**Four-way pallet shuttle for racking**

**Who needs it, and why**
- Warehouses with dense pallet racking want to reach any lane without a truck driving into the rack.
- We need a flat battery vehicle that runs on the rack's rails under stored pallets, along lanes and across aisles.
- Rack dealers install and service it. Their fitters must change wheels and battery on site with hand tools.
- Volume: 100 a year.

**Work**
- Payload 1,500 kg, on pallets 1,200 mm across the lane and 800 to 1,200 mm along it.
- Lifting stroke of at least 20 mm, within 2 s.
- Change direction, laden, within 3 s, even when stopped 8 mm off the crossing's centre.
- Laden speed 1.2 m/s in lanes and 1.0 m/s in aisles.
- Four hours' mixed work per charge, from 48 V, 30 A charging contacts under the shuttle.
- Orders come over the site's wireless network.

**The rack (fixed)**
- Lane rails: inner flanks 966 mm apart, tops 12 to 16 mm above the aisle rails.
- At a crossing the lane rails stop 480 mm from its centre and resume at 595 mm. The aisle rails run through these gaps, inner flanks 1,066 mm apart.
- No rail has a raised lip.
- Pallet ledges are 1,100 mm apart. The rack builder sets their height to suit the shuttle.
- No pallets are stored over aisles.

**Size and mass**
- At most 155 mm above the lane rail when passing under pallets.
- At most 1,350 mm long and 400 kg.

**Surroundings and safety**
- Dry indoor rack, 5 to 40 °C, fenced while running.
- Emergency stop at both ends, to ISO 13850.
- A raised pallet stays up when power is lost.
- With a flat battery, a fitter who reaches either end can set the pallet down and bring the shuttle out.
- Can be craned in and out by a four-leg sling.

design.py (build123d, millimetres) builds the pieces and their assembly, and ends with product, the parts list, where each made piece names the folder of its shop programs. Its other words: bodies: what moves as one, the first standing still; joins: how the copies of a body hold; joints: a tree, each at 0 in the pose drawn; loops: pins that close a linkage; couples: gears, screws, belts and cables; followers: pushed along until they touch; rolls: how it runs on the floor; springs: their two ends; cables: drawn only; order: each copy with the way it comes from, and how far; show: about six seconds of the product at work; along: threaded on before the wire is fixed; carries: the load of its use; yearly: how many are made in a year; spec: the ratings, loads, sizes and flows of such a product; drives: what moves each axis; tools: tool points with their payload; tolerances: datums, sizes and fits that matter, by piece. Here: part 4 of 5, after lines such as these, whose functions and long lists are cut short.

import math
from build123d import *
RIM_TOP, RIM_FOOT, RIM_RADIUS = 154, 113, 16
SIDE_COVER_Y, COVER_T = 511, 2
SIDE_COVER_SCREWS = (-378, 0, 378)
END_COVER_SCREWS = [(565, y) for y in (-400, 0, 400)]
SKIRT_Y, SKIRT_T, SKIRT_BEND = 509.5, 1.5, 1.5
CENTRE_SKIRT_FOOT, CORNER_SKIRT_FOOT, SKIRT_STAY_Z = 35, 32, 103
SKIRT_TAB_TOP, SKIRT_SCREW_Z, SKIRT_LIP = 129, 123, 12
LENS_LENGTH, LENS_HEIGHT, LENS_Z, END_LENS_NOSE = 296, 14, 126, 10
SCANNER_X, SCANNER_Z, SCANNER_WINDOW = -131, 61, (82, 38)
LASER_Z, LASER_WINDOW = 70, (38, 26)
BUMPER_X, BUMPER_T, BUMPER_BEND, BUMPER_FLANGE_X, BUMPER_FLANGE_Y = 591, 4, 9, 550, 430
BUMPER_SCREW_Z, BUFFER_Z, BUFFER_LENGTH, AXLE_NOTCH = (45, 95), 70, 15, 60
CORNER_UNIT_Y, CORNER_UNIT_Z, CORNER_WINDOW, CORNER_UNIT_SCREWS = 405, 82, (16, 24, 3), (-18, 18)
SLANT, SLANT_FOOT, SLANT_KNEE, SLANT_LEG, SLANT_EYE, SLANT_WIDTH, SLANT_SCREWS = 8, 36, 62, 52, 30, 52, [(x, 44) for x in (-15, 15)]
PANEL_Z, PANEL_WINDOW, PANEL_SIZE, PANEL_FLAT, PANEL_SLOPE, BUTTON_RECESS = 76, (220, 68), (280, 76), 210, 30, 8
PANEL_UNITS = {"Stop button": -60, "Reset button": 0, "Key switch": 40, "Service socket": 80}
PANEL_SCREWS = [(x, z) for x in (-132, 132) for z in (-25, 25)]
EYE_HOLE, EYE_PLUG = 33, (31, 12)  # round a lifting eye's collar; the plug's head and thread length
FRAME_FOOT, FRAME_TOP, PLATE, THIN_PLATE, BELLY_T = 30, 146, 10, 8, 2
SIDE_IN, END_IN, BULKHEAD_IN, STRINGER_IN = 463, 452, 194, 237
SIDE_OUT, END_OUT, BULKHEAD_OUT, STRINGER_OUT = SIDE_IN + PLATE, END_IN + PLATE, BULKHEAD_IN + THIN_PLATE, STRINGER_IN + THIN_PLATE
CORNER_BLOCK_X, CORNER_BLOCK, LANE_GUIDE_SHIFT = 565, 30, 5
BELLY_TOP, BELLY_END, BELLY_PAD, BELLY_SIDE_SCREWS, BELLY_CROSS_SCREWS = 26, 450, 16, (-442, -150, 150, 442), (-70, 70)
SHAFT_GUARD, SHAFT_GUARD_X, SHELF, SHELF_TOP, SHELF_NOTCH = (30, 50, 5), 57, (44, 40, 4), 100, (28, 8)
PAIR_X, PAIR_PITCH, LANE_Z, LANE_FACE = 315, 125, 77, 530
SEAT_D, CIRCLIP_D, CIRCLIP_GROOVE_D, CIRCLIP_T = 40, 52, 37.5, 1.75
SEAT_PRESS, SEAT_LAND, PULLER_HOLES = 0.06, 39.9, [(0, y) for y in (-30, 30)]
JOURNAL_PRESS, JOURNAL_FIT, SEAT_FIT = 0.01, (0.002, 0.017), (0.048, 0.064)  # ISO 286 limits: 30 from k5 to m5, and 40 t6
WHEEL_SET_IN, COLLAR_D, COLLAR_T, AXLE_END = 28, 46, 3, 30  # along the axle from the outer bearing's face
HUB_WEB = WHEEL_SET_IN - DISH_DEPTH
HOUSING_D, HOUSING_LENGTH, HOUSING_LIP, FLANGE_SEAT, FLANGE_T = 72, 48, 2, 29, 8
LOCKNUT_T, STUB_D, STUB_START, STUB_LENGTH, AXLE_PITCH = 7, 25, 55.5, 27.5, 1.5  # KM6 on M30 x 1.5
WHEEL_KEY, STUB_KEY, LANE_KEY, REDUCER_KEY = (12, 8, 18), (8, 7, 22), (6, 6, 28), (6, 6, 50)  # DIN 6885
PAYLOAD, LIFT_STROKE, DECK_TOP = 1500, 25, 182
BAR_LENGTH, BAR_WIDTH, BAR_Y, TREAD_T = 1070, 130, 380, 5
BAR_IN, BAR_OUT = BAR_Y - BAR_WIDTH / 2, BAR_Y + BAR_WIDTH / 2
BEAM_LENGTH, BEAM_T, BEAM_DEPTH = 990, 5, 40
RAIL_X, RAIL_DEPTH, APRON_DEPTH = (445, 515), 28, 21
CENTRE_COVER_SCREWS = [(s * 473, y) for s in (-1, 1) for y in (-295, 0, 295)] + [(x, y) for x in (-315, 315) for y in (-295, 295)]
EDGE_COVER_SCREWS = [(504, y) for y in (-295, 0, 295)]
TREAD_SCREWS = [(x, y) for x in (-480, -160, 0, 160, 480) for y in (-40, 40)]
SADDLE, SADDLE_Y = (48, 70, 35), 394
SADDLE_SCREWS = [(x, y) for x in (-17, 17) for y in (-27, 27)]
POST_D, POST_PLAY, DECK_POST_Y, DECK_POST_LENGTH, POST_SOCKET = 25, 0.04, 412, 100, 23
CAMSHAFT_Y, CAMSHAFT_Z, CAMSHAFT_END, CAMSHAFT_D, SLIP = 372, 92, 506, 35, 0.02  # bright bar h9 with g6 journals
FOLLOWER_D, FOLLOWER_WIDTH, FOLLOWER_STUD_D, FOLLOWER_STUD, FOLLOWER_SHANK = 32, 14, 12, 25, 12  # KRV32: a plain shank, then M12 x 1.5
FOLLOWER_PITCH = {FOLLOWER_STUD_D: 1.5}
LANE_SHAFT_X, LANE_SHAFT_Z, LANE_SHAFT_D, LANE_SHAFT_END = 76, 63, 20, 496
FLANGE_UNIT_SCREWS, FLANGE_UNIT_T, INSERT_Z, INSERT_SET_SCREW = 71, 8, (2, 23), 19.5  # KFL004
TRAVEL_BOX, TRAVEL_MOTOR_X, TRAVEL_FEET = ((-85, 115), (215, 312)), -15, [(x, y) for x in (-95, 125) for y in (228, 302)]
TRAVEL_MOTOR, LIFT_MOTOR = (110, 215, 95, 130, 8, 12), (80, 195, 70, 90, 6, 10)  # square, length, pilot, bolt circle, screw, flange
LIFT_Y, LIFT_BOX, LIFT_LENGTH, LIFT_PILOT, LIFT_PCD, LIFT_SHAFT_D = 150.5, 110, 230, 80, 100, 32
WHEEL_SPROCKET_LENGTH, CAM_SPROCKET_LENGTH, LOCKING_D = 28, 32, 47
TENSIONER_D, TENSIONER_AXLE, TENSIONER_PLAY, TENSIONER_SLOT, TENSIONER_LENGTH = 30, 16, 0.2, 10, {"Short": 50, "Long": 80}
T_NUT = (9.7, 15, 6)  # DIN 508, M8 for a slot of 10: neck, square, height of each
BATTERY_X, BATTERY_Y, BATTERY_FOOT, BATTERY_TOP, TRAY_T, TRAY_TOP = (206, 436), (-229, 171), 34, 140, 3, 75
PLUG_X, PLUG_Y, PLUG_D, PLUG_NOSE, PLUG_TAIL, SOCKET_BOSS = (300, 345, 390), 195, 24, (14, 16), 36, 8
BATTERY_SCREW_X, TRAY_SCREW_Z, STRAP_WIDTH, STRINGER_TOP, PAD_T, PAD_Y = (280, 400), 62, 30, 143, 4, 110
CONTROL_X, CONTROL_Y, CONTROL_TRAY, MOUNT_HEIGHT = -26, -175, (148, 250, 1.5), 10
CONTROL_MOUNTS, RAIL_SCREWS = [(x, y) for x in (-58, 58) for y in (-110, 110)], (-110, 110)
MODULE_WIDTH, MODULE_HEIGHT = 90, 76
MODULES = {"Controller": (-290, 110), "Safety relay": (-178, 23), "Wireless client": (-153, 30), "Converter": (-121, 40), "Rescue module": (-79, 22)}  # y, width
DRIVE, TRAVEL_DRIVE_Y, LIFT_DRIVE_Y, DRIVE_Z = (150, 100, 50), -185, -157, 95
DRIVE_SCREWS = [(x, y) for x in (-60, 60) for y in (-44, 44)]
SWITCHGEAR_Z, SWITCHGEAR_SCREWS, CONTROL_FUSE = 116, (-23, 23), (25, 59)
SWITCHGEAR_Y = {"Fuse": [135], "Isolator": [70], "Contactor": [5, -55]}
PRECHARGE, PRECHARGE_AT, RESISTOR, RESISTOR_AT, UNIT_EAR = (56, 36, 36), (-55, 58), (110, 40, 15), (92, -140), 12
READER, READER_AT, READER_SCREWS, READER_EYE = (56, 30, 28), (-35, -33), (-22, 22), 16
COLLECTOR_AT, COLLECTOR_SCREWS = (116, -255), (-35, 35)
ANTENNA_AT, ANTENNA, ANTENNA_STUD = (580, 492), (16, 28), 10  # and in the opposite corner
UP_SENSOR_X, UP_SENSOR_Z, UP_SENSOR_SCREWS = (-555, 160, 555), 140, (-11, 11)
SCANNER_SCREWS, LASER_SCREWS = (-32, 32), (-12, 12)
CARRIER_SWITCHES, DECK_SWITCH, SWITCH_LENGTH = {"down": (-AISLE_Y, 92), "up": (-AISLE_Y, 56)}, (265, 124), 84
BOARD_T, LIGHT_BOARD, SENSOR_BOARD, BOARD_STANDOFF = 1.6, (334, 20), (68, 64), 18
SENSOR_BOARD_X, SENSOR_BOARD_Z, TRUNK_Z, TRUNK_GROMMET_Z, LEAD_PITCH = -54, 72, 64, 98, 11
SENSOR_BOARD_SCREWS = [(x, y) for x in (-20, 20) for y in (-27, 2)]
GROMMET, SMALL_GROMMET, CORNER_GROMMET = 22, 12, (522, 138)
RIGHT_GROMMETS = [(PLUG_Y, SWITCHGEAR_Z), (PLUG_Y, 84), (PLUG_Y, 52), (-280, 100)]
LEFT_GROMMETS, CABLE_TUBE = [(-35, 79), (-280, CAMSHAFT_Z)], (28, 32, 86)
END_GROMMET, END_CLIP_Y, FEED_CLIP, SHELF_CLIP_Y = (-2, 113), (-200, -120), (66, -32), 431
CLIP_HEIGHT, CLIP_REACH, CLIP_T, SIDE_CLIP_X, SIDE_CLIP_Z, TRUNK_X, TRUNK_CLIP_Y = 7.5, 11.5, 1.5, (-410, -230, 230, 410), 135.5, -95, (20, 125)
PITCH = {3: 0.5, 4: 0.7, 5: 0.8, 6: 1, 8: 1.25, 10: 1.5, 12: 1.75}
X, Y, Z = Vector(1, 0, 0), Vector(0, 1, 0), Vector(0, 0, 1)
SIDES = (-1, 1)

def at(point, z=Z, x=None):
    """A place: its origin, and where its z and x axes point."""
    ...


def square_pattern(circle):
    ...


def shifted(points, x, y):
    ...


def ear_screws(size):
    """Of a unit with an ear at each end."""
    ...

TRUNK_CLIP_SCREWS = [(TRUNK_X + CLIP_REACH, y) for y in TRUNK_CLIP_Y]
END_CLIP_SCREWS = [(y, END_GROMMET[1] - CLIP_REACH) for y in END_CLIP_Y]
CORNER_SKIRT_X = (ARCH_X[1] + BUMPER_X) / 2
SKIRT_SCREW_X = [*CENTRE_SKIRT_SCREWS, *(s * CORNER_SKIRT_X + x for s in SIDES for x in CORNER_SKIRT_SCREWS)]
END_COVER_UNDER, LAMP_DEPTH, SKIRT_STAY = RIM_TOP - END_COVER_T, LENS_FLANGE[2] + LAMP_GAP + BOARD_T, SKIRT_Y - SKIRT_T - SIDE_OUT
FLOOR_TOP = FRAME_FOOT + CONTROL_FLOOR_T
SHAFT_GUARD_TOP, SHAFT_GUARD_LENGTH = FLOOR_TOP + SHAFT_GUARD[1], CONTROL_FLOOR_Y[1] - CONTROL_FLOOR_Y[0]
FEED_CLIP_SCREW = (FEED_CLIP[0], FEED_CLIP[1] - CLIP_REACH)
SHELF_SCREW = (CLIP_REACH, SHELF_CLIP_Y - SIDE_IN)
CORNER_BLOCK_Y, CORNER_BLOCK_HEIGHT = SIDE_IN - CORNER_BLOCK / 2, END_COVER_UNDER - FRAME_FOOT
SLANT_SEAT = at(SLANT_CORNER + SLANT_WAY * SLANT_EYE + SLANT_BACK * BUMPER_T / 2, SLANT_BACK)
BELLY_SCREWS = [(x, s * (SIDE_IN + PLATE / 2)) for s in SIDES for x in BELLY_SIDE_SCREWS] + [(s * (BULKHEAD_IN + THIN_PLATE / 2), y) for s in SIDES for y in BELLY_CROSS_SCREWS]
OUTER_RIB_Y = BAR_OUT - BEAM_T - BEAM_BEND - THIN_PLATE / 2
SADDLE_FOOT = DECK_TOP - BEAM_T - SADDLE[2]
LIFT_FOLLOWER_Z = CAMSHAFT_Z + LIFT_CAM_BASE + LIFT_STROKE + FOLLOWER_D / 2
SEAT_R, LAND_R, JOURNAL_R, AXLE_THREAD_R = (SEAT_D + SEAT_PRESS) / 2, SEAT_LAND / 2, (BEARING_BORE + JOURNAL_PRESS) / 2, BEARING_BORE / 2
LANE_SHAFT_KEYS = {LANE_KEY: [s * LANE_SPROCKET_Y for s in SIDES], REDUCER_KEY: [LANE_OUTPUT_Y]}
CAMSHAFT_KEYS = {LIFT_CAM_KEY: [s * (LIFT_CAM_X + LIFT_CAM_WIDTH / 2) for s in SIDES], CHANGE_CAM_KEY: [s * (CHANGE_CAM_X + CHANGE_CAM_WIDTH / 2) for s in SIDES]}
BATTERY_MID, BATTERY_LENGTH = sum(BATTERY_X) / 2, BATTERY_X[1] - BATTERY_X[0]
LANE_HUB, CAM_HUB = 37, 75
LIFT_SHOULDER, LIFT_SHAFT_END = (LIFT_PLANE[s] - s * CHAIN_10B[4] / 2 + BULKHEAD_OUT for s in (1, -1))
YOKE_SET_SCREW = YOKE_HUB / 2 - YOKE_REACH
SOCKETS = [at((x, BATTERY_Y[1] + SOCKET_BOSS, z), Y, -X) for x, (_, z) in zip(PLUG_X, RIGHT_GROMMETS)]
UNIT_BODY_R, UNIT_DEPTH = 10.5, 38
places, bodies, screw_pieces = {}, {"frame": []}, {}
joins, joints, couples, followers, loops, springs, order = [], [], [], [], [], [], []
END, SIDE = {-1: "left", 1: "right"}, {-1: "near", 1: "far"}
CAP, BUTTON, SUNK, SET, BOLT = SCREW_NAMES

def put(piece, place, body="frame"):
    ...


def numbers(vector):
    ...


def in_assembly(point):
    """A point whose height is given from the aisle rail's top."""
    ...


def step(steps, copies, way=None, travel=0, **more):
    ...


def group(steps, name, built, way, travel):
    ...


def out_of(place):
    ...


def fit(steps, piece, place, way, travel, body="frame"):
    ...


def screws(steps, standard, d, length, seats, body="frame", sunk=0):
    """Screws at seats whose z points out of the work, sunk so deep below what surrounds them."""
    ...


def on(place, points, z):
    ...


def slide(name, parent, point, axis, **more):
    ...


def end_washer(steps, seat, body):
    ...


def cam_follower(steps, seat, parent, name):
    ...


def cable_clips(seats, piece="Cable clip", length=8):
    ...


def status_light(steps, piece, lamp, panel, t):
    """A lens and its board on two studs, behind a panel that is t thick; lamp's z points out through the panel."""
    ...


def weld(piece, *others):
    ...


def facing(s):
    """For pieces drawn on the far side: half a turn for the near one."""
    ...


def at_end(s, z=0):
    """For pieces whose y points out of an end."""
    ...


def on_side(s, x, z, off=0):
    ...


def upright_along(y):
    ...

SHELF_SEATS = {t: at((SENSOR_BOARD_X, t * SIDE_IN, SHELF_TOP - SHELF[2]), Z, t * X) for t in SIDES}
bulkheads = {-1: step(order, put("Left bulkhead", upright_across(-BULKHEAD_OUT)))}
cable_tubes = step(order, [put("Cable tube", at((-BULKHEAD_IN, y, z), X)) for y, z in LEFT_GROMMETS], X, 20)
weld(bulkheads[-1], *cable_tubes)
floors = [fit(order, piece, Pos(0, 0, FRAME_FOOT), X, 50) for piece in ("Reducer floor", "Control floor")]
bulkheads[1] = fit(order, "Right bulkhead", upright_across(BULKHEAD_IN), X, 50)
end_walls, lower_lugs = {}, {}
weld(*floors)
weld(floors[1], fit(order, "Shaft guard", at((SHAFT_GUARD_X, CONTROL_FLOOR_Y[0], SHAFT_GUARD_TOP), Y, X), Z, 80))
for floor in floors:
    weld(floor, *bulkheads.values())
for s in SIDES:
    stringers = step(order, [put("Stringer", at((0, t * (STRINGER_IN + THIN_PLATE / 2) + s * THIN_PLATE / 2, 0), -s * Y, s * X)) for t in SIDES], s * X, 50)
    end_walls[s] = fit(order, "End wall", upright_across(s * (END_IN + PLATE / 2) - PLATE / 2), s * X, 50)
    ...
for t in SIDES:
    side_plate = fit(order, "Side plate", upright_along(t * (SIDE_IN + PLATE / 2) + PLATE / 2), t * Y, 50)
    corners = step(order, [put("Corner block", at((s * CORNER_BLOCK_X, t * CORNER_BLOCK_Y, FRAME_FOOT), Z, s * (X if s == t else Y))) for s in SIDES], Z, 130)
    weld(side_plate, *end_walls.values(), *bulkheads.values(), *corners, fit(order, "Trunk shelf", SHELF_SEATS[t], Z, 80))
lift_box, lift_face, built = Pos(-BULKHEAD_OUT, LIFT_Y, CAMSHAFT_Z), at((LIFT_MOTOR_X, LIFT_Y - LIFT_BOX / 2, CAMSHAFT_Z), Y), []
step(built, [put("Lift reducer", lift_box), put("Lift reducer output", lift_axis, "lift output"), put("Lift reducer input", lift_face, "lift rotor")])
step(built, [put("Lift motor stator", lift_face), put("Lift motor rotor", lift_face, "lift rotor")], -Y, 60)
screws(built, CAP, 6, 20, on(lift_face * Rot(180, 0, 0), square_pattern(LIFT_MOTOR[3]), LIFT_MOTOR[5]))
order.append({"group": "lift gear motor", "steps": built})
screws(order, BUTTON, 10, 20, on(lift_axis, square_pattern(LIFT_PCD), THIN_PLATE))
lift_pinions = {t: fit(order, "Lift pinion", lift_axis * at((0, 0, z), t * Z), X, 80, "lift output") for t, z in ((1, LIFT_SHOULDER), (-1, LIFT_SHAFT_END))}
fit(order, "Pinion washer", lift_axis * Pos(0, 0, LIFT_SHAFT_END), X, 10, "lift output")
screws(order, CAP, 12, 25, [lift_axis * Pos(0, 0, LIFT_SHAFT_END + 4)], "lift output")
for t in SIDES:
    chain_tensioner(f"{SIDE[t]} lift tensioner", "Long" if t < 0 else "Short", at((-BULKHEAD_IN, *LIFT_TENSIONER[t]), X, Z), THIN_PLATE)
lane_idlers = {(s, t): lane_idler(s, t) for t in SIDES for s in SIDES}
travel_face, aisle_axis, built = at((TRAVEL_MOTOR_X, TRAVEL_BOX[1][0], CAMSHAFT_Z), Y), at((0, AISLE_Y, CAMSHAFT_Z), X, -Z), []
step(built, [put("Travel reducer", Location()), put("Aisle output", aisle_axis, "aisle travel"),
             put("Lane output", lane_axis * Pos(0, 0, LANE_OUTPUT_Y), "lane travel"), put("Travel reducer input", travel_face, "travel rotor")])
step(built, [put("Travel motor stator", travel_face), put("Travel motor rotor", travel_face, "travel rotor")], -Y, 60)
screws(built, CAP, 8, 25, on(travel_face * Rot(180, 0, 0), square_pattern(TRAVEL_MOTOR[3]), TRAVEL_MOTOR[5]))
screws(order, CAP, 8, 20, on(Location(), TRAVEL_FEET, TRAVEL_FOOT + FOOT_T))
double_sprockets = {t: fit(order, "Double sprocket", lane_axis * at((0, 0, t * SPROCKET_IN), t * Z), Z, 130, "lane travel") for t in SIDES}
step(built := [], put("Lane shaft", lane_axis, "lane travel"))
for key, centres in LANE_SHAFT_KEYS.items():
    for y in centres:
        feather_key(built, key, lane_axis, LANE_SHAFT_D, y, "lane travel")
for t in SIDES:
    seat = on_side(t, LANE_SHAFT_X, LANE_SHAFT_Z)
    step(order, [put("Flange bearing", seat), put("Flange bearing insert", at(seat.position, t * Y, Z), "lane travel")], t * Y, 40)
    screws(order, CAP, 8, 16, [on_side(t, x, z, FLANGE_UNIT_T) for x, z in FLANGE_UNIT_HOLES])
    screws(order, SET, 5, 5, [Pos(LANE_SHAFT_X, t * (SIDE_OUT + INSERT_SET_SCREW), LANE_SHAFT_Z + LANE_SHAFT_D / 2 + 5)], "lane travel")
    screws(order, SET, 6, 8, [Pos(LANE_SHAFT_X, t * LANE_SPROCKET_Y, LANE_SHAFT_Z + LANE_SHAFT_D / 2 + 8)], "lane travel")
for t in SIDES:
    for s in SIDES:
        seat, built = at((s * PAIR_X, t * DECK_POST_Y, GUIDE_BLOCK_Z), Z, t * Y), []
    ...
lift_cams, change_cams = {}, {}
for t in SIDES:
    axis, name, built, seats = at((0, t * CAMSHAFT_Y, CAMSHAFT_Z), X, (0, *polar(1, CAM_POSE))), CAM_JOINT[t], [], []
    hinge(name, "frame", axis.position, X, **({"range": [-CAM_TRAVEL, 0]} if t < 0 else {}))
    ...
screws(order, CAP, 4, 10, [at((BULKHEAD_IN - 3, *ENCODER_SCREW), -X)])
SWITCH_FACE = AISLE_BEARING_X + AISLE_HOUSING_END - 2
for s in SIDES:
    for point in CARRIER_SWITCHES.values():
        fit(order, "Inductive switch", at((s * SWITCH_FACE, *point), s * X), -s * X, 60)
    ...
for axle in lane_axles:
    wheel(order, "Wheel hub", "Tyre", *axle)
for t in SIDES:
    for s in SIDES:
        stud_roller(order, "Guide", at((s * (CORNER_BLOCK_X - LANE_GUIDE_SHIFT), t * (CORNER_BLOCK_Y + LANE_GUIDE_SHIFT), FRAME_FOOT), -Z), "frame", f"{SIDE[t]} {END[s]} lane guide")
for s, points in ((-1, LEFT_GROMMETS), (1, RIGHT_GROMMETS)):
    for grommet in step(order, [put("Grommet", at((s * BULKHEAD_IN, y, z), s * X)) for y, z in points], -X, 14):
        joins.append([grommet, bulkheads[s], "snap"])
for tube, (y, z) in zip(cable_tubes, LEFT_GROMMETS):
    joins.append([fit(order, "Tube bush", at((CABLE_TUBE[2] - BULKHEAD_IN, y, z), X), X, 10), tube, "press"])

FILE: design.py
cable_clips([at((x, y, FRAME_FOOT + THIN_PLATE), Z, Y) for x, y in TRUNK_CLIP_SCREWS])
for t, side_plate in zip(SIDES, ("Side plate-1", "Side plate-2")):
    for grommet in step(order, [put("Small grommet", on_side(t, s * CORNER_GROMMET[0], CORNER_GROMMET[1], -PLATE)) for s in SIDES], t * Y, 16):
        joins.append([grommet, side_plate, "snap"])
    joins.append([fit(order, "End grommet", on_side(t, SENSOR_BOARD_X, TRUNK_GROMMET_Z, -PLATE), t * Y, 16), side_plate, "snap"])
    cable_clips([SHELF_SEATS[t] * at((*SHELF_SCREW, SHELF[2]), Z, Y)], length=6)
cable_clips([Pos(*FEED_CLIP_SCREW, SHAFT_GUARD_TOP)], "Wide cable clip")
for s in SIDES:
    joins.append([fit(order, "End grommet", at((s * END_IN, *END_GROMMET), s * X), -s * X, 16), end_walls[s], "snap"])
    cable_clips([at((s * END_IN, y, z), -s * X, -s * Y) for y, z in END_CLIP_SCREWS], "Wide cable clip")
fit(order, "Aisle reader", seat := Pos(*READER_AT, FLOOR_TOP), Z, 130)
screws(order, CAP, 4, 30, on(seat, [(x, 0) for x in READER_SCREWS], READER[2] - 4))
fit(order, "Precharge unit", seat := at((BULKHEAD_IN, *PRECHARGE_AT), -X), Z, 130)
screws(order, CAP, 4, 10, on(seat, ear_screws(PRECHARGE), 4), sunk=PRECHARGE[2] - 4)
step(order, put("Brake resistor", seat := at((*RESISTOR_AT, FLOOR_TOP), Z, Y)), path=[[RESISTOR[1] / 2, 0, 0], [0, 0, 130]])  # its edge slides under the lane shaft
screws(order, CAP, 4, 10, on(seat, ear_screws(RESISTOR), 4), sunk=RESISTOR[2] - 4)
for piece, x, y in (("Travel drive", BULKHEAD_IN, TRAVEL_DRIVE_Y), ("Lift drive", -BULKHEAD_OUT, LIFT_DRIVE_Y)):
    fit(order, piece, seat := at((x, y, DRIVE_Z), -X), Z, 120)
    screws(order, CAP, 4, 10, on(seat, DRIVE_SCREWS, 4), sunk=DRIVE[2] - 4)
fit(order, "Charging collector", seat := Pos(*COLLECTOR_AT, FLOOR_TOP), Z, 130)
screws(order, CAP, 4, 8, on(seat, [(0, y) for y in COLLECTOR_SCREWS], 4), sunk=22)
for piece, y, z in [("Control fuse", *CONTROL_FUSE), *((piece, y, SWITCHGEAR_Z) for piece, ys in SWITCHGEAR_Y.items() for y in ys)]:
    fit(order, piece, seat := at((BULKHEAD_IN, y, z), -X), Z, 120)
    screws(order, CAP, 4, 10, on(seat, [(0, u) for u in SWITCHGEAR_SCREWS], 4), sunk=56)
tray, built = at((CONTROL_X, CONTROL_Y, FLOOR_TOP + MOUNT_HEIGHT), Z, Y), []
RAIL_TOP = FLOOR_TOP + MOUNT_HEIGHT + CONTROL_TRAY[2] + 7.5
step(order, [put("Rubber mount", Pos(x, y, FLOOR_TOP)) for x, y in shifted(CONTROL_MOUNTS, CONTROL_X, CONTROL_Y)], Z, 20)
step(built, put("Control tray", tray))
fit(built, "Top hat rail", tray * Pos(0, 0, CONTROL_TRAY[2]), Z, 30)
screws(built, BUTTON, 4, 8, on(tray, [(x, 0) for x in RAIL_SCREWS], CONTROL_TRAY[2] + 1))
step(built, [put("Nut M4", tray * at((x, 0, 0), -Z)) for x in RAIL_SCREWS], -Z, 10)
for piece, (y, _) in MODULES.items():
    joins.append([fit(built, piece, at((CONTROL_X, y, RAIL_TOP), Z, Y), Z, 30), "Top hat rail-1", "snap"])
group(order, "control box", built, Z, 130)
screws(order, BUTTON, 4, 6, on(Location(), shifted(CONTROL_MOUNTS, CONTROL_X, CONTROL_Y), FLOOR_TOP + MOUNT_HEIGHT + CONTROL_TRAY[2]))
fit(order, "Inductive switch", at((-DECK_SWITCH[0], 2 - BAR_IN, DECK_SWITCH[1]), -Y), Y, 85)
fit(order, "Nut M12x1", at((-DECK_SWITCH[0], -STRINGER_OUT, DECK_SWITCH[1]), -Y), -Y, 72)
fit(order, "Nut M12x1", at((-DECK_SWITCH[0], -STRINGER_IN, DECK_SWITCH[1]), Y), Y, 20)
fit(order, "Battery tray", Pos(BATTERY_MID, 0, 0), Z, 130)
for t in SIDES:
    screws(order, BUTTON, 6, 10, [at((x, t * (STRINGER_IN - TRAY_T), TRAY_SCREW_Z), -t * Y) for x in BATTERY_SCREW_X])
battery = fit(order, "Battery", Location(), Z, 130)
for socket in reversed(SOCKETS):
    joins.append([step(order, put("Battery plug", socket), path=[[0, PLUG_NOSE[1] + 2, 0], [0, 0, 130]]), battery, "press"])
for x in BATTERY_SCREW_X:
    step(built := [], strap := put("Battery strap", Pos(x, 0, STRINGER_TOP)))
    joins += [[pad, strap, "glue"] for pad in step(built, [put("Battery pad", Pos(x, t * PAD_Y, STRINGER_TOP)) for t in SIDES], -Z, 10)]
    group(order, f"{strap} with pads", built, Z, 30)
    screws(order, BUTTON, 4, 10, [Pos(x, t * (STRINGER_IN + THIN_PLATE / 2), STRINGER_TOP + TRAY_T) for t in SIDES])

# ---- Sensors and skirts along the sides
fit(order, "Code scanner", seat := on_side(-1, SCANNER_X, SCANNER_Z), -Y, 40)
screws(order, CAP, 4, 30, on(seat, [(x, 0) for x in SCANNER_SCREWS], 22))
for t in SIDES:
    fit(order, "Aisle laser", seat := on_side(t, 0, LASER_Z), t * Y, 40)
    screws(order, CAP, 4, 30, on(seat, [(x, 0) for x in LASER_SCREWS], 22))
    cable_clips([at((x, t * SIDE_OUT, SIDE_CLIP_Z + CLIP_REACH), t * Y, t * X) for x in SIDE_CLIP_X])
    eyes = [on_side(t, x, UP_SENSOR_Z) for x in UP_SENSOR_X]
    step(order, [put("Pallet sensor", seat) for seat in eyes], t * Y, 40)
    screws(order, CAP, 3, 16, [p for seat in eyes for p in on(seat, [(x, 0) for x in UP_SENSOR_SCREWS], 9)])
    seat = on_side(t, SENSOR_BOARD_X, SENSOR_BOARD_Z)
    step(order, [put("Standoff", p) for p in on(seat, SENSOR_BOARD_SCREWS, 0)], t * Y, 40)
    fit(order, "Sensor board", seat * at((0, 0, BOARD_STANDOFF + BOARD_T), -Z, -X), t * Y, 40)
    screws(order, BUTTON, 3, 6, on(seat, SENSOR_BOARD_SCREWS, BOARD_STANDOFF + BOARD_T))
    step(order, [put("Skirt standoff", on_side(t, s * CORNER_SKIRT_X, SKIRT_STAY_Z)) for s in SIDES], t * Y, 20)
    fit(order, "Near skirt" if t < 0 else "Far skirt", facing(t), t * Y, 60)
    fit(order, "Corner skirt", facing(t) * Pos(-CORNER_SKIRT_X, 0, 0), t * Y, 60)
    step(built := [], put("Corner skirt", facing(t) * Pos(CORNER_SKIRT_X, 0, 0)))
    fit(built, "Antenna", seat := facing(t) * Pos(*ANTENNA_AT, RIM_FOOT), Z, 20)
    fit(built, "Nut M12x1", seat * at((0, 0, -SKIRT_T), -Z, Y), -Z, 12)
    group(order, f"{SIDE[t]} antenna skirt", built, t * Y, 60)
    screws(order, BUTTON, 5, 10, [on_side(t, x, SKIRT_SCREW_Z, SKIRT_T) for x in SKIRT_SCREW_X])
    screws(order, BUTTON, 5, 10, [on_side(t, s * CORNER_SKIRT_X, SKIRT_STAY_Z, SKIRT_STAY + SKIRT_T) for s in SIDES])

# ---- Bumpers and rim
for s in SIDES:
    end, built = at_end(s), []
    step(built, bumper := put("Bumper", end))
    status_light(built, "End lens", end * at((0, BUMPER_X, LENS_Z), Y, -X), bumper, BUMPER_T)
    bracket, panel_steps = end * at((0, BUMPER_X, PANEL_Z), X, -Z), []
    step(panel_steps, put("Button bracket", bracket))
    for piece, u in PANEL_UNITS.items():
        fit(panel_steps, piece, bracket * at((0, -BUTTON_RECESS, u), Y), s * X, 70)
        fit(panel_steps, "Button nut", bracket * at((0, -BUTTON_RECESS - COVER_T, u), -Y), -s * X, 50)
    group(built, f"{END[s]} panel", panel_steps, -s * X, 60)
    screws(built, BUTTON, 4, 6, [end * at((x, BUMPER_X - COVER_T, PANEL_Z + z), -Y) for x, z in PANEL_SCREWS])
    fit(built, "Laser bracket", corner := end * Pos(CORNER_UNIT_Y, 0, 0), -s * X, 60)
    screws(built, BUTTON, 4, 8, [corner * at((x, BUMPER_X - BUMPER_T, z), -Y) for x, z in SLANT_SCREWS])
    for piece, seat in (("Lane laser", end * at((-CORNER_UNIT_Y, BUMPER_X, CORNER_UNIT_Z), -Y)), ("Pallet laser", corner * SLANT_SEAT)):
        fit(built, piece, seat, out_of(seat), 60)
        screws(built, CAP, 4, 25, on(seat, [(x, 0) for x in CORNER_UNIT_SCREWS], 21))
    group(order, f"{END[s]} bumper", built, s * X, 90)
    screws(order, BUTTON, 6, 16, [at((s * (BUMPER_X + BUMPER_T), t * (SIDE_IN + PLATE / 2), z), s * X) for t in SIDES for z in BUMPER_SCREW_Z])
    step(order, [put("Buffer", at((s * (BUMPER_X + BUMPER_T), t * (SIDE_IN + PLATE / 2), BUFFER_Z), s * X)) for t in SIDES], s * X, 20)
    fit(order, "End cover", facing(s), s * X, 100)
    step(order, [put("Cover washer", p) for p in on(facing(s), END_COVER_SCREWS, RIM_TOP)], Z, 10)
    screws(order, BUTTON, 4, 8, on(facing(s), END_COVER_SCREWS, RIM_TOP + 1))
    step(order, [put("Eye plug", Pos(s * CORNER_BLOCK_X, t * CORNER_BLOCK_Y, END_COVER_UNDER)) for t in SIDES], Z, 20)
for t in SIDES:
    step(built := [], cover := put("Side cover", facing(t)))
    status_light(built, "Lens", facing(t) * at((0, SIDE_COVER_Y - COVER_T, LENS_Z), Y, -X), cover, COVER_T)
    group(order, f"{SIDE[t]} light", built, Z, 60)
    screws(order, BUTTON, 5, 12, [Pos(x, t * (SIDE_IN + PLATE / 2), RIM_TOP) for x in SIDE_COVER_SCREWS])

# ---- Deck and belly plate
deck, built = slide("pallet lift", "frame", (0, 0, DECK_TOP), Z, range=[-LIFT_STROKE, 0]), []
beams = step(built, [put("Deck beam", facing(t) * Pos(0, 0, DECK_TOP), deck) for t in SIDES])
for t, beam in zip(SIDES, beams):
    weld(beam, *step(built, [put(piece, Pos(0, 0, DECK_TOP - BEAM_T) * upright_along(t * (BAR_IN + BEAM_T / 2) + BEAM_T / 2), deck) for piece in ("Long rib", "Short rib")], -Z, 40))
    weld(beam, fit(built, "Outer rib", Pos(0, 0, DECK_TOP - BEAM_T) * upright_along(t * OUTER_RIB_Y + THIN_PLATE / 2), -Z, 40, deck))
for s in SIDES:
    weld(fit(built, "Deck rail", at_end(s, DECK_TOP), s * X, 80, deck), *beams)
    for t, beam in zip(SIDES, beams):
        weld(beam, fit(built, "Deck apron", at((s * (RAIL_X[0] + BEAM_T / 2) - t * BEAM_T / 2, 0, DECK_TOP - BEAM_T), t * X, t * Y), -Z, 40, deck))
for t in SIDES:
    tread = facing(t) * Pos(0, BAR_Y, DECK_TOP)
    fit(built, "Tread plate", tread, Z, 20, deck)
    screws(built, SUNK, 5, 10, on(tread, TREAD_SCREWS, TREAD_T), deck)
    for s in SIDES:
        saddle, leg = at((s * PAIR_X, t * SADDLE_Y, SADDLE_FOOT), Z, t * X), []
        step(leg, put("Saddle", saddle, deck))
        fit(leg, "Deck post", Pos(s * PAIR_X, t * DECK_POST_Y, SADDLE_FOOT + POST_SOCKET - DECK_POST_LENGTH), -Z, 30, deck)
        screws(leg, SUNK, 10, 30, [Pos(s * PAIR_X, t * DECK_POST_Y, SADDLE_FOOT + SADDLE[2])], deck)
        follower = cam_follower(leg, at((s * (PAIR_X + SADDLE[0] / 2), t * CAMSHAFT_Y, LIFT_FOLLOWER_Z), s * X), deck, f"{SIDE[t]} {END[s]} lift follower")
        followers.append({"joint": deck, "between": [follower, lift_cams[s, t]], "toward": -1})
        group(built, f"{SIDE[t]} {END[s]} leg", leg, -Z, 50)
        screws(built, SUNK, 6, 20, on(saddle, SADDLE_SCREWS, SADDLE[2] + BEAM_T + TREAD_T), deck)
group(order, "deck", built, Z, 130)
for t in SIDES:
    for s in SIDES:
        end_washer(order, at((s * PAIR_X, t * DECK_POST_Y, SADDLE_FOOT + POST_SOCKET - DECK_POST_LENGTH), -Z), deck)
fit(order, "Belly plate", Pos(0, 0, BELLY_TOP - BELLY_T), -Z, 40)
screws(order, BUTTON, 4, 8, [at((x, y, BELLY_TOP - BELLY_T), -Z) for x, y in BELLY_SCREWS])
fit(order, "Centre cover", Pos(0, 0, DECK_TOP), Z, 20, deck)
step(order, [put("Edge cover", facing(s) * Pos(0, 0, DECK_TOP), deck) for s in SIDES], Z, 20)
screws(order, BUTTON, 4, 6, on(Location(), CENTRE_COVER_SCREWS + [(s * x, y) for s in SIDES for x, y in EDGE_COVER_SCREWS], DECK_TOP + COVER_T), deck)


# ======== Harness
# 48 V rail: battery, 60 Ah, 100 A peak > fuse 100 A > isolator > two contactors in series > travel drive (100 A peak) > lift drive (50 A peak);
#   the two drives never run together, and the isolator is for service, under the centre cover.
#   16 mm2 single cores, 2 x 10 mm2 on to the lift drive. The collector charges the battery at 30 A through 2 x 6 mm2;
#   the battery's charge port has its own 40 A fuse, and is dead until the charger is met.
#   The first contactor closes alone, the precharge unit bridges the second with 33 ohm (1.6 A) for a second, and then the second closes.
#   The travel drive's chopper sends what a full battery refuses, 1.9 kJ a loaded stop, to the brake resistor.
# On and off: the two key switches lie in series in the battery's enable loop, through the panel cables, the controller's terminals and the
#   management cable. Either one switches off the battery's outputs, and with them both rails.
# 24 V rail: isolator > control fuse 10 A > converter, 10 A, on 2 x 1.5 mm2 > controller, safety relay, wireless client, both sensor boards (1 A each).
# Each motor and its brake: its drive's power cable and brake output. Each motor encoder: its drive's feedback cable.
# Drives and battery management: CAN from the controller. Cam encoder, aisle reader and five inductive switches: controller inputs.
#   Lane travel waits for both carrier-up switches, and aisle travel for both carrier-down switches.
#   While the carriers go down the travel brake is open and the motor free, so that the guide cones can centre the shuttle.
# Radio: a lead from each of the wireless client's two ports, beside a sensor trunk and along the side, to the antenna in that corner.
# Lasers, pallet sensors, scanner and side lights: plugs on their side's sensor board, and its trunk to the controller's terminals.
# Reset button, key switch, end light and service socket: their end's 12-core panel cable to the controller's terminals. A pendant on the socket
#   jogs both drives, slowly and only while its button is held.
# Rescue: the cams' dwells hold the load with the brake open, so a dead shuttle has to be driven. With a key switch off, a 48 V pack on either
#   service socket > 2 x 1.5 mm2 > rescue module (a 10 A fuse and a blocking diode for each end) > the converter's input, and from there through
#   the control fuse to the contactors. The stop circuit works as ever, and the pendant changes wheels, sets the pallet down and creeps out,
#   at a quarter of the speed and under 8 A.
# Stop: each button has a four-core lead of its own to the safety relay, and nothing else shares it. Each channel runs from the relay through one
#   break contact of each button in series and back. The relay drops both contactors, the precharge unit and the drives' torque-off inputs;
#   the brakes then close. It resets by a reset button, in series with both contactors' mirror contacts, which come back in their coil leads.

def cable(d, colour, *points):
    """A cable along straight runs, with bends of a little over three diameters."""
    points = [Vector(p) for p in points]
    ways = [(b - a).normalized() for a, b in zip(points, points[1:])]
    through = [(points[0], ways[0])]
    for corner, before, after in zip(points[1:], ways, ways[1:]):
        back = 3.15 * d * math.tan(math.radians(before.get_angle(after)) / 2)
        through += [(corner - before * back, before), (corner + after * back, after)]
    through.append((points[-1], ways[-1]))
    return {"d": d, "finish": colour + " rubber", "through": [["frame", in_assembly(p), numbers(way)] for p, way in through]}


PLUS_X, MINUS_X, CHARGE_X = (x - PLUG_TAIL for x in PLUG_X)
TERMINAL_X, DRIVE_FACE, DRIVE_EDGE = BULKHEAD_IN - 34, BULKHEAD_IN - DRIVE[2], TRAVEL_DRIVE_Y + DRIVE[0] / 2
LIFT_DRIVE_FACE, LIFT_DRIVE_EDGE = -BULKHEAD_OUT - DRIVE[2], LIFT_DRIVE_Y + DRIVE[0] / 2
RACK_LEFT, RACK_RIGHT, RACK_TOP = CONTROL_X - MODULE_WIDTH / 2, CONTROL_X + MODULE_WIDTH / 2, RAIL_TOP + MODULE_HEIGHT
LOOM_Y, BOARD_TOP = SIDE_OUT + 15, SENSOR_BOARD_Z + SENSOR_BOARD[1] / 2
CLIP_Y, CLIPPED_Z, TRUNK_CLIP_Z = SIDE_OUT + CLIP_HEIGHT, (SIDE_CLIP_Z - 2.2, SIDE_CLIP_Z + 2), FRAME_FOOT + THIN_PLATE + CLIP_HEIGHT
(TUBE_Y, TUBE_Z), (FUSE_Y, FUSE_Z), PRECHARGE_FACE = LEFT_GROMMETS[0], CONTROL_FUSE, BULKHEAD_IN - PRECHARGE[2]
FEED_Z, SHELF_Z, BUNDLE_Y, RESCUE_Y = SHAFT_GUARD_TOP + CLIP_HEIGHT, SHELF_TOP + CLIP_HEIGHT, LEFT_GROMMETS[1][0], MODULES["Rescue module"][0] + 11
LEAD_X = [SENSOR_BOARD_X + (k - 2.5) * LEAD_PITCH for k in range(6)]
power_line = [y for ys in SWITCHGEAR_Y.values() for y in ys]
cables = [
    cable(9, "red", (PLUS_X, PLUG_Y, SWITCHGEAR_Z), (TERMINAL_X, PLUG_Y, SWITCHGEAR_Z), (TERMINAL_X, power_line[0] + 22, SWITCHGEAR_Z)),
    *[cable(9, "red", (TERMINAL_X, a - 22, SWITCHGEAR_Z), (TERMINAL_X, b + 22, SWITCHGEAR_Z)) for a, b in zip(power_line, power_line[1:] + [DRIVE_EDGE - 22])],
    cable(9, "black", (MINUS_X, PLUG_Y, 84), (TERMINAL_X - 5, PLUG_Y, 84), (TERMINAL_X - 5, DRIVE_EDGE, 84)),
    cable(4, "violet", (235, BATTERY_Y[1], 84), (235, PLUG_Y - 6.8, 84), (TERMINAL_X + 8, PLUG_Y - 6.8, 84), (TERMINAL_X + 8, DRIVE_EDGE, 84)),  # battery management
    cable(11, "black", (COLLECTOR_AT[0] + 10, COLLECTOR_AT[1] + 25, 52), (COLLECTOR_AT[0] + 10, PLUG_Y, 52), (CHARGE_X, PLUG_Y, 52)),
    cable(11, "red", (DRIVE_FACE, -129, TUBE_Z), (104, -129, TUBE_Z), (104, FEED_CLIP[1], FEED_Z), (35, FEED_CLIP[1], FEED_Z), (-60, FEED_CLIP[1], TUBE_Z),
          (-240, FEED_CLIP[1], TUBE_Z), (-240, LIFT_DRIVE_EDGE, TUBE_Z)),  # lift drive's feed, clipped on the shaft guard
    *[cable(3, "red", (TERMINAL_X - 7, y, SWITCHGEAR_Z), (141, y, SWITCHGEAR_Z), (141, y, 68), (PRECHARGE_FACE, y, 68))
      for y in (power_line[-1] + 20, power_line[-1] - 20)],  # precharge, across the second contactor
    cable(3, "yellow", (-5, -184, RACK_TOP), (-5, -184, 145), (135, -184, 145), (135, -66, 145), (135, -66, 50), (PRECHARGE_FACE, -66, 50)),  # and its coil
    cable(5, "white", (RESISTOR_AT[0] + RESISTOR[1] / 2, TRAVEL_DRIVE_Y, 40), (170, TRAVEL_DRIVE_Y, 40), (170, TRAVEL_DRIVE_Y, DRIVE_Z - DRIVE[1] / 2 + 12)),  # brake resistor
    cable(4, "grey", (READER_AT[0] - READER[0] / 2, READER_AT[1] - 8, 57), (-85, READER_AT[1] - 8, 57), (-85, -235, 57), (RACK_LEFT, -235, 57)),
    cable(11, "orange", (DRIVE_FACE, -157, 115), (54, -157, 115), (54, 20, 115)),  # travel motor and brake
    cable(6, "green", (DRIVE_FACE, -185, 104), (54, -185, 104), (54, 20, 104)),
    cable(10, "orange", (LIFT_DRIVE_FACE, -129, 107), (-323, -129, 107), (-323, -80, 107)),  # lift motor and brake
    cable(6, "green", (LIFT_DRIVE_FACE, -157, 84), (-280, -157, 84), (-323, -157, 92), (-323, -80, 92)),
    cable(5, "violet", (RACK_RIGHT, -241, 110), (DRIVE_FACE, -241, 110)),
    cable(5, "yellow", (RACK_RIGHT, -166, 91), (50, -166, 91), (100, -213, 91), (120, -213, 84), (DRIVE_FACE, -213, 84)),  # torque off
    cable(6, "violet", (RACK_LEFT, -190, 112), (-93, -190, 112), (-93, -110, 112), (-87, -80, TUBE_Z), (-87, TUBE_Y - 5.8, TUBE_Z), (-226, TUBE_Y - 5.8, TUBE_Z),
          (-226, LIFT_DRIVE_EDGE, TUBE_Z)),
    *[cable(4, "yellow", (-5, y, RACK_TOP), (-5, y, 145), (x, y, 145), (x, coil, 145), (x, coil, SWITCHGEAR_Z), (BULKHEAD_IN - 52, coil, SWITCHGEAR_Z))
      for y, x, coil in zip((-160, -172), (118, 126), SWITCHGEAR_Y["Contactor"])],
    cable(4, "red", (TERMINAL_X - 7, power_line[1] - 20, SWITCHGEAR_Z), (136, power_line[1] - 20, SWITCHGEAR_Z), (136, FUSE_Y + 20, FUSE_Z), (TERMINAL_X - 7, FUSE_Y + 20, FUSE_Z)),
    cable(4, "red", (TERMINAL_X, FUSE_Y - 22, FUSE_Z), (TERMINAL_X, -14, FUSE_Z), (130, -14, FUSE_Z), (130, -14, 97), (130, -92, 97), (RACK_RIGHT, -92, 97)),  # converter's plus
    cable(4, "black", (156, DRIVE_EDGE, 70), (156, -97, 70), (122, -97, 70), (122, -101, 97), (RACK_RIGHT, -101, 97)),  # and its minus
    *[cable(4, colour, (RACK_LEFT, a, z), (RACK_LEFT - 15, a, z), (RACK_LEFT - 15, b, z), (RACK_LEFT, b, z))
      for colour, a, b, z in (("blue", -92, -138, 102), ("blue", -100, -162, 93), ("blue", -108, -215, 84), ("yellow", -172, -230, 102))],
    cable(5, "green", (RACK_RIGHT, -145, 78), (37, -145, 78), (37, -200, 78), (RACK_RIGHT, -200, 78)),  # Ethernet
    *[cable(4, colour, (RACK_RIGHT, a, z), (RACK_RIGHT + 15, a, z), (RACK_RIGHT + 15, b, z), (RACK_RIGHT, b, z))
      for colour, a, b, z in (("red", RESCUE_Y + 4, -92, 86), ("black", RESCUE_Y - 4, -101, 76))],  # rescue module to the converter's input
    cable(4, "grey", (-DECK_SWITCH[0], SWITCH_LENGTH + 2 - BAR_IN, DECK_SWITCH[1]), (-DECK_SWITCH[0], -212, DECK_SWITCH[1]), (-DECK_SWITCH[0], -212, 86), (-318, -212, 86),
          (-318, BUNDLE_Y + 2.5, 86), (RACK_LEFT, BUNDLE_Y + 2.5, 86)),
    cable(6, "green", (BULKHEAD_IN - 18, 42 - CAMSHAFT_Y, CAMSHAFT_Z), (BULKHEAD_IN - 18, -286, CAMSHAFT_Z), (RACK_RIGHT, -286, CAMSHAFT_Z)),  # cam encoder
    cable(4, "grey", (SENSOR_BOARD_X - SENSOR_BOARD[0] / 2, -LOOM_Y, 86), (SCANNER_X, -LOOM_Y, 86)),
]
TRUNK_LANE, RADIO_LANE, UNDER_Z, CLIMB_Y = -1.5, 3.5, 58, 402  # side by side in their clips; they pass under the camshaft and climb onto the shelf


def far_run(lane):
    x = TRUNK_X + lane
    return [(x, -50, 67), (x, 0, TRUNK_CLIP_Z), (x, 145, TRUNK_CLIP_Z), (x, 200, 67), (x, 322 - lane, 67), (SENSOR_BOARD_X + lane, 368 - lane, UNDER_Z)]


trunk_starts = {-1: [(SENSOR_BOARD_X + TRUNK_LANE, MODULES["Controller"][0], UNDER_Z)], 1: [(RACK_LEFT, -250, 67), (TRUNK_X + TRUNK_LANE, -250, 67), *far_run(TRUNK_LANE)]}
radio_starts = {-1: [(RACK_RIGHT, -135, UNDER_Z), (32, -135, UNDER_Z), (32, -305, UNDER_Z), (SENSOR_BOARD_X + RADIO_LANE, -305, UNDER_Z)],
                1: [(RACK_LEFT, -135, 67), (TRUNK_X + RADIO_LANE, -135, 67), *far_run(RADIO_LANE)]}
for t in SIDES:
    y, clip, (low, high), beside = t * LOOM_Y, t * CLIP_Y, CLIPPED_Z, t * (CLIP_Y + 3.5)
    trunk, radio = ([(SENSOR_BOARD_X + lane, t * u, z) for u, z in ((CLIMB_Y, UNDER_Z), (CLIMB_Y, SHELF_Z), (SHELF_CLIP_Y + 7, SHELF_Z))] for lane in (TRUNK_LANE, RADIO_LANE))
    cables += [cable(7, "grey", *trunk_starts[t], *trunk, (SENSOR_BOARD_X + TRUNK_LANE, t * (SIDE_OUT + 3), SHELF_TOP), (SENSOR_BOARD_X, y, TRUNK_Z)),
               cable(3, "black", *radio_starts[t], *radio, (-49, t * 468, 99), (-49, t * 484.5, 99), (-53, t * 484.5, 120), (t * 200, t * 484.5, 120), (t * 220, beside, SIDE_CLIP_Z),
                     (t * 422, beside, SIDE_CLIP_Z), (t * 450, beside, 119), (t * 500, t * ANTENNA_AT[1], 119), (t * (ANTENNA_AT[0] - ANTENNA[0] / 2), t * ANTENNA_AT[1], 119))]
    cables += [cable(4, "grey", (SENSOR_BOARD_X + SENSOR_BOARD[0] / 2, y, 86), (-6, y, 86)),
               cable(4, "grey", (LEAD_X[5], y, BOARD_TOP), (LEAD_X[5], y, LENS_Z - 5), (0, y, LENS_Z - 4), (0, t * (SIDE_COVER_Y - COVER_T - LAMP_DEPTH), LENS_Z))]
    for lead, x, z, inward in zip((0, 4, 3), UP_SENSOR_X, (low, 128, low), (185, 75, 185)):
        s = math.copysign(1, x)
        cables.append(cable(4, "grey", (LEAD_X[lead], y, BOARD_TOP), (LEAD_X[lead], y, z), (s * inward, y, z), (s * (inward + 30), clip, low), (x - s * 16, clip, low)))
    for s, lead in zip(SIDES, (1, 2)):
        x, z = s * CORNER_GROMMET[0], CORNER_GROMMET[1]
        laser = places["Lane laser" if s == t else "Pallet laser"][SIDES.index(s)] * Pos(0, 23, 15)
        up = Plane(laser).y_dir
        cables.append(cable(4, "grey", (LEAD_X[lead], y, BOARD_TOP), (LEAD_X[lead], y, z), (s * 185, y, z), (s * 215, clip, high), (s * 440, clip, high), (s * 480, y, z),
                            (x, y, z), (x, t * CORNER_UNIT_Y, z), laser.position + up * ((z - laser.position.Z) / up.Z), laser.position))
rescue_starts = {-1: [(RACK_LEFT + 16, RESCUE_Y, 124), (-87, RESCUE_Y, 124), (-87, -225, 124), (-87, BUNDLE_Y + 5.5, LEFT_GROMMETS[1][1])],
                 1: [(RACK_RIGHT - 16, RESCUE_Y, 124), (40, RESCUE_Y, 124), (40, -262, 124), (110, BUNDLE_Y + 5.5, RIGHT_GROMMETS[3][1])]}
for s, rack, riser, relay, z in ((-1, RACK_LEFT, -88, -45, LEFT_GROMMETS[1][1]), (1, RACK_RIGHT, 40, -25, RIGHT_GROMMETS[3][1])):
    wall, level = s * (END_IN - CLIP_HEIGHT), END_GROMMET[1]
    stop, reset, key, socket = (-s * u for u in PANEL_UNITS.values())
    rear, front, top, under = s * (BUMPER_X - 40), s * (BUMPER_X - 27), PANEL_Z + UNIT_BODY_R, PANEL_Z - UNIT_BODY_R
    for point, y, drop in zip(CARRIER_SWITCHES.values(), (BUNDLE_Y, BUNDLE_Y + s * 2.5), (0, 6)):
        cables.append(cable(4, "grey", (s * (SWITCH_FACE - SWITCH_LENGTH), *point), (s * 395, *point), (s * 335, y, z - drop), (rack, y, z - drop)))
    cables += [cable(4, "yellow", (relay, -166, RACK_TOP), (relay, -166, 148), (riser, BUNDLE_Y, 148), (riser, BUNDLE_Y, z + 6.5), (s * 225, BUNDLE_Y, z + 6.5), (s * 310, -262, level),
                     (wall - s * 4, -262, level), (wall - s * 4, 4, level), (rear, 4, level), (rear, stop, level), (rear, stop, top)),
               cable(6, "grey", (rack, BUNDLE_Y - 5.5, z), (s * 225, BUNDLE_Y - 5.5, z), (s * 310, BUNDLE_Y - 5.5, level + 3), (wall, BUNDLE_Y - 5.5, level + 3), (wall, reset, level + 3),
                     (front, reset, level + 6), (front, reset, top)),
               cable(6, "red", *rescue_starts[s], (s * 225, BUNDLE_Y + 5.5, z), (s * 310, BUNDLE_Y + 5.5, level - 3), (wall, BUNDLE_Y + 5.5, level - 3), (wall, 0, level - 3),
                     (rear, 0, level - 6), (rear, socket, level - 6), (rear, socket, top)),
               *(cable(4, "grey", (x, a, under), (x, a, 50), (x, b, 50), (x, b, under)) for x, a, b in ((front, reset, key), (rear, key, socket))),
               cable(4, "grey", (front, key, top), (front, key, LENS_Z), (front, 0, LENS_Z), (s * (BUMPER_X - LAMP_DEPTH), 0, LENS_Z))]


# ======== Parts list

def made(material, finish, **more):
    return {"material": material, "finish": finish, **more}


def bought(name, finish, grams, material="steel", **more):
    return {"bought": name, "finish": finish, "material": material, "grams": grams, **more}


def thread(d, start, end, male=False, pitch=None):
    return {"male": male, "d": d, "pitch": pitch or PITCH[d], "from": numbers(start), "to": numbers(end)}

def shaft_fit(radius, z, limits, press):
    """A shaft's limits about its size as drawn, which lies press over the nominal size."""
    return {"at": [-radius, 0, z], "size": [round(limit - press, 3) for limit in limits], "ra": 0.8}


def motor_threads(centre, size):
    return [thread(size[4], Vector(centre) + Vector(u, 0, v), Vector(centre) + Vector(u, 16, v)) for u, v in square_pattern(size[3])]


RED, BLACK, ZINC, DARK = "#96283c paint", "#16161e paint", "zinc steel", "blackened steel"
S355, S235, DC01, C45, CRMO = "structural steel S355", "mild steel S235", "steel DC01", "steel C45", "alloy steel 42CrMo4"
made_pieces = {
    **dict.fromkeys(("Side plate", "End wall", "Left bulkhead", "Right bulkhead", "Stringer", "Reducer floor", "Control floor", "Lower lug", "Upper lug", "Corner block",
                     "Cable tube"), made(S355, RED)),
    **dict.fromkeys(("Near skirt", "Far skirt", "Corner skirt"), made(DC01, RED)),
    **dict.fromkeys(("Side cover", "Centre cover", "Edge cover", "Arch liner", "Belly plate", "Hub cover"), made(DC01, BLACK)),
    **dict.fromkeys(("Deck beam", "Deck rail", "Long rib", "Short rib", "Outer rib", "Deck apron", "Carrier plate", "Spring lug"), made(S355, BLACK)),
    **dict.fromkeys(("Button bracket", "Battery tray", "Battery strap", "Control tray", "Cardan guard", "Guide shim"), made(DC01, ZINC)),
    **dict.fromkeys(("Saddle", "Guide block", "Slide block", "Cam block", "Axle housing", "Aisle housing", "Spring seat"), made(C45, DARK)),
    **dict.fromkeys(("Axle spacer", "Inner cam spacer", "Middle cam spacer", "Outer cam spacer", "Slot bridge"), made(S355, DARK)),
    **dict.fromkeys(("Drive axle", "Idler axle"), made(CRMO, DARK)),
    **dict.fromkeys(("Lane shaft", "Camshaft"), made(CRMO, "steel")),
    **dict.fromkeys(("Deck post", "Carrier post"), made(C45, "steel")),
    **dict.fromkeys(("Lift cam", "Change cam"), made("case-hardening steel 16MnCr5", "steel")),
    **dict.fromkeys(("Short tensioner", "Long tensioner"), made("acetal (POM)", "white plastic")),
    **dict.fromkeys(("Light board", "Sensor board"), made("FR4", "green plastic")),
    "Bumper": made(S235, RED),
    "Laser bracket": made(S235, ZINC),
    "Tread plate": made(S235, "#77757e paint"),
    "End cover": made("ABS", "#16161e plastic"),
    **dict.fromkeys(("Lens", "End lens"), made("acrylic", "white plastic")),
    **dict.fromkeys(("Wheel hub", "Aisle hub"), made(C45, "#77757e paint")),
    **dict.fromkeys(("Tyre", "Aisle tyre"), made("TPU", "black rubber")),
    "Return spring": made("spring steel", DARK),
    **dict.fromkeys(("Shaft guard", "Trunk shelf"), made(S235, RED)),
    "Idler slide": made(S355, DARK),
    **dict.fromkeys(("Short idler post", "Long idler post"), made(C45, DARK)),
    "Guide cone": made("case-hardening steel 16MnCr5", "steel"),
}
axle_fits = [shaft_fit(JOURNAL_R, -HOUSING_LENGTH / 2, JOURNAL_FIT, JOURNAL_PRESS), shaft_fit(SEAT_R, HUB_WEB / 2, SEAT_FIT, SEAT_PRESS)]
tolerances = {
    **dict.fromkeys(("Drive axle", "Idler axle"), {"datums": [axle_fits[0]["at"], [1 - COLLAR_D / 2, 0, 0]], "features": axle_fits}),  # the journal, then the collar's face
    "Aisle hub": {"features": [{"at": [-SEAT_D / 2, 0, HUB_WEB / 2], "size": "H6", "ra": 0.8}]},
}
BEARING = "ball bearing 6206-2RS, 30 x 62 x 16"
FOLLOWER = "needle cam follower KRV32-PP, M12 x 1.5"
FOLLOWER_THREAD = [thread(FOLLOWER_STUD_D, (0, 0, -FOLLOWER_SHANK), (0, 0, -FOLLOWER_STUD), True, FOLLOWER_PITCH[FOLLOWER_STUD_D])]
GUIDE = "polyurethane guide roller 56 x 12 on a ball bearing, M8 stud"
IDLER = "idler sprocket 08B-1, 11 teeth, on a sealed ball bearing 6001-2RS"
FLANGE_UNIT = "flange bearing unit KFL004, 20 bore, holes 71 apart"
TRAVEL_SERVO = "servo motor 48 V 1.5 kW 3000 rpm, 4.8 N m, with brake and encoder, 110 flange"
LIFT_SERVO = "servo motor 48 V 1 kW 3000 rpm, 3.2 N m, with brake and encoder, 80 flange"
TRAVEL_REDUCER = "two-output shuttle reducer, 10:1 hollow shaft 20 and 12.5:1 through shaft 25"
LIFT_REDUCER = "right-angle planetary reducer 200:1, 330 N m rated, 590 N m peak"
CARDAN = "telescopic double cardan shaft, 25 bores, 250 N m"
PANEL_THREAD = [thread(22, (0, 0, 0), (0, 0, -12), True, 1)]
ENCODER = "absolute hollow-shaft encoder 24 V, 35 bore, CANopen"
bought_pieces = {
    "Bearing inner ring": bought(BEARING, "steel", 60),
    "Bearing outer ring": bought(BEARING, "steel", 140),
    "Wheel circlip": bought("circlip DIN 983 40 x 1.75, stainless", "stainless steel", 9, "stainless spring steel 301", flexible=True),
    "Bore circlip": bought("circlip DIN 472 62 x 2", DARK, 12, "spring steel", flexible=True),
    "Locknut": bought("shaft nut KM6, M30 x 1.5", "steel", 45, threads=[thread(30, (0, 0, 0), (0, 0, LOCKNUT_T), pitch=AXLE_PITCH)]),
    **{f"Key {w}x{h}x{n}": bought(f"parallel key DIN 6885 A {w} x {h} x {n}", "steel", round(w * h * n / 140))
       for w, h, n in (STUB_KEY, *LANE_SHAFT_KEYS, *CAMSHAFT_KEYS)},
    "Key 12x8x18": bought("parallel key DIN 6885 AB 12 x 8 x 18", "steel", 13),
    "T-nut": bought("T-slot nut DIN 508 M8 x 10", DARK, 13, threads=[thread(8, (0, 0, -T_NUT[2]), (0, 0, T_NUT[2]))]),
    **{f"{which} tensioner spacer": bought(f"steel spacer sleeve 8.4 x 16 x {length}", ZINC, round(1.14 * length)) for which, length in TENSIONER_LENGTH.items()},
    "End washer": bought("washer DIN 440 R, 11 x 34 x 3", ZINC, 19),
    "Tensioner washer": bought("washer ISO 7093, 8.4 x 24 x 2", ZINC, 6),
    "Pinion washer": bought("washer DIN 440 R, 13.5 x 44 x 4", ZINC, 43),
    "Cover washer": bought("washer ISO 7093, 4.3 x 12 x 1", DARK, 1),
    "Idler collar": bought("steel spacer sleeve 8.4 x 16 x 7", ZINC, 8),
    "Washer M12": {"bought": "ISO7089 M12"},
    "Needle cup": bought("sealed drawn-cup needle bearing HK1014-2RS, 10 x 14 x 14", "steel", 5),
    "Thrust washer": bought("PTFE-lined thrust washer 12 x 20 x 1.5", "steel", 3),
    "E-clip": {"bought": "DIN6799 8"},
    "Eye plug": bought("screw plug M12 x 12, head 31 x 3", "black plastic", 4, "PA6", threads=[thread(12, (0, 0, 0), (0, 0, -EYE_PLUG[1]), True)]),
    "Dowel": bought("hardened dowel ISO 8735 10 m6 x 28, with a pulling thread", "steel", 15),
    "Bush": bought("PTFE-lined wrapped bush 25 x 28 x 50", "steel", 47),
    "Follower stud": bought(FOLLOWER, "steel", 40, threads=FOLLOWER_THREAD),
    "Follower roller": bought(FOLLOWER, "steel", 60),
    "Change follower stud": bought(FOLLOWER, "steel", 40, threads=FOLLOWER_THREAD),
    "Change follower roller": bought(FOLLOWER, "steel", 60),
    "Guide stud": bought(GUIDE, "steel", 25, threads=[thread(8, (0, 0, 0), (0, 0, -11), True)]),
    "Guide roller": bought(GUIDE, "black plastic", 85),
    "Flange bearing": bought(FLANGE_UNIT, "aluminium", 130, "zinc alloy"),
    "Flange bearing insert": bought(FLANGE_UNIT, "steel", 70, threads=[thread(5, (LANE_SHAFT_D / 2, 0, INSERT_SET_SCREW), (14.5, 0, INSERT_SET_SCREW))]),
    "Wheel sprocket": bought("sprocket 08B-1, 15 teeth, 25 bore with keyway", DARK, 300),
    "Double sprocket": bought("sprocket for two 08B-1 chains, 13 teeth, 20 bore with keyway", DARK, 290,
                              threads=[thread(6, (-LANE_SHAFT_D / 2, 0, WHEEL_SPROCKET_LENGTH / 2), (-LANE_HUB / 2, 0, WHEEL_SPROCKET_LENGTH / 2))]),
    "Lift pinion": bought("sprocket 10B-2, 13 teeth, 32 bore with keyway", DARK, 450),
    "Cam sprocket": bought("sprocket 10B-2, 19 teeth, 47 bore", DARK, 940),
    "Locking assembly": bought("keyless locking assembly 35 x 47, self-centring clamp with eight M6 screws, 800 N m", "steel", 770),
    "Idler sprocket": bought(IDLER, DARK, 70),
    "Idler ring": bought(IDLER, "steel", 7),
    "Long lane chain": bought("roller chain 08B-1, 66 links", DARK, 580),
    "Short lane chain": bought("roller chain 08B-1, 42 links", DARK, 370),
    "Long lift chain": bought("roller chain 10B-2, 82 links", DARK, 2350),
    "Short lift chain": bought("roller chain 10B-2, 44 links", DARK, 1260),
    "Travel motor stator": bought(TRAVEL_SERVO, "black paint", 6300),
    "Travel motor rotor": bought(TRAVEL_SERVO, "steel", 2200),
    "Lift motor stator": bought(LIFT_SERVO, "black paint", 3300),
    "Lift motor rotor": bought(LIFT_SERVO, "steel", 1200),
    "Travel reducer": bought(TRAVEL_REDUCER, "#5a6e87 paint", 12000, "cast iron", threads=motor_threads((TRAVEL_MOTOR_X, TRAVEL_BOX[1][0], CAMSHAFT_Z), TRAVEL_MOTOR)),
    "Travel reducer input": bought(TRAVEL_REDUCER, "steel", 200),
    "Aisle output": bought(TRAVEL_REDUCER, "steel", 1200),
    "Lane output": bought(TRAVEL_REDUCER, "steel", 320),
    "Lift reducer": bought(LIFT_REDUCER, "#5a6e87 paint", 13000, threads=motor_threads((LIFT_BOX / 2 - LIFT_LENGTH, -LIFT_BOX / 2, 0), LIFT_MOTOR)
                           + [thread(10, (0, u, v), (-18, u, v)) for u, v in square_pattern(LIFT_PCD)]),
    "Lift reducer input": bought(LIFT_REDUCER, "steel", 260),
    "Lift reducer output": bought(LIFT_REDUCER, "steel", 2200, threads=[thread(12, (0, 0, LIFT_SHAFT_END - 0.5), (0, 0, LIFT_SHAFT_END - 28))]),
    "Cardan yoke": bought(CARDAN, DARK, 220, threads=[thread(6, (-STUB_D / 2, 0, YOKE_SET_SCREW), (-20, 0, YOKE_SET_SCREW))]),
    "Cardan cross": bought(CARDAN, "steel", 60),
    "Cardan tube": bought(CARDAN, DARK, 870),
    "Cardan spline": bought(CARDAN, "steel", 700),
    "Battery": bought("lithium-ion NMC battery 48 V 60 Ah, cased, with protection board, thermistors, an enable input and a fused, switched charge port", "#2f5f8f paint", 17000),
    "Battery plug": bought("keyed right-angle battery plug 120 A", "orange plastic", 45, "PA6-GF30 V0"),
    "Precharge unit": bought("precharge relay with its 33 ohm 50 W resistor, 48 V, coil 24 V", "black plastic", 110, "PA6-GF30 V0"),
    "Brake resistor": bought("brake resistor 1.5 ohm 100 W, aluminium housed", "aluminium", 190, "aluminium"),
    "Travel drive": bought("servo drive 48 V 40 A, 100 A peak, CANopen, with brake output, chopper and safe torque off", "dark grey paint", 750, "aluminium"),
    "Lift drive": bought("servo drive 48 V 25 A, 50 A peak, CANopen, with brake output and safe torque off", "dark grey paint", 700, "aluminium"),
    "Fuse": bought("fuse 80 V DC 100 A in its holder", "black plastic", 110, "PA6-GF30 V0"),
    "Control fuse": bought("fuse 80 V DC 10 A in its holder", "black plastic", 90, "PA6-GF30 V0"),
    "Battery pad": bought("self-adhesive foam pad 30 x 30 x 4", "black rubber", 1, "EPDM foam"),
    "Cable clip": bought("rubber-lined P-clip for 10, hole 4.5", ZINC, 5),
    "Wide cable clip": bought("nylon P-clip for 12, hole 4.5", "black plastic", 2, "PA6"),
    "Tube bush": bought("ribbed end bush for a 32 x 2 tube", "black rubber", 3, "rubber EPDM"),
    "Isolator": bought("battery isolator switch 48 V 150 A", "red plastic", 160, "PA6-GF30 V0"),
    "Contactor": bought("DC contactor 48 V 100 A, coil 24 V, with a mirror contact", "black plastic", 190, "PA6-GF30 V0"),
    "Controller": bought("programmable controller 24 V with CANopen, Ethernet and 40 inputs and outputs", "grey plastic", 450, "PC-ABS V0"),
    "Safety relay": bought("two-channel safety relay 24 V", "yellow plastic", 190, "PC-ABS V0"),
    "Wireless client": bought("industrial wireless client 24 V, with two antenna ports", "dark grey plastic", 260, "PC-ABS V0"),
    "Converter": bought("DC converter 48 V to 24 V 240 W", "aluminium", 520, "aluminium"),
    "Rescue module": bought("fused two-input diode module 48 V 10 A", "grey plastic", 140, "PC-ABS V0"),
    "Top hat rail": bought("top hat rail EN 60715, 35 x 7.5, 240 long", ZINC, 85),
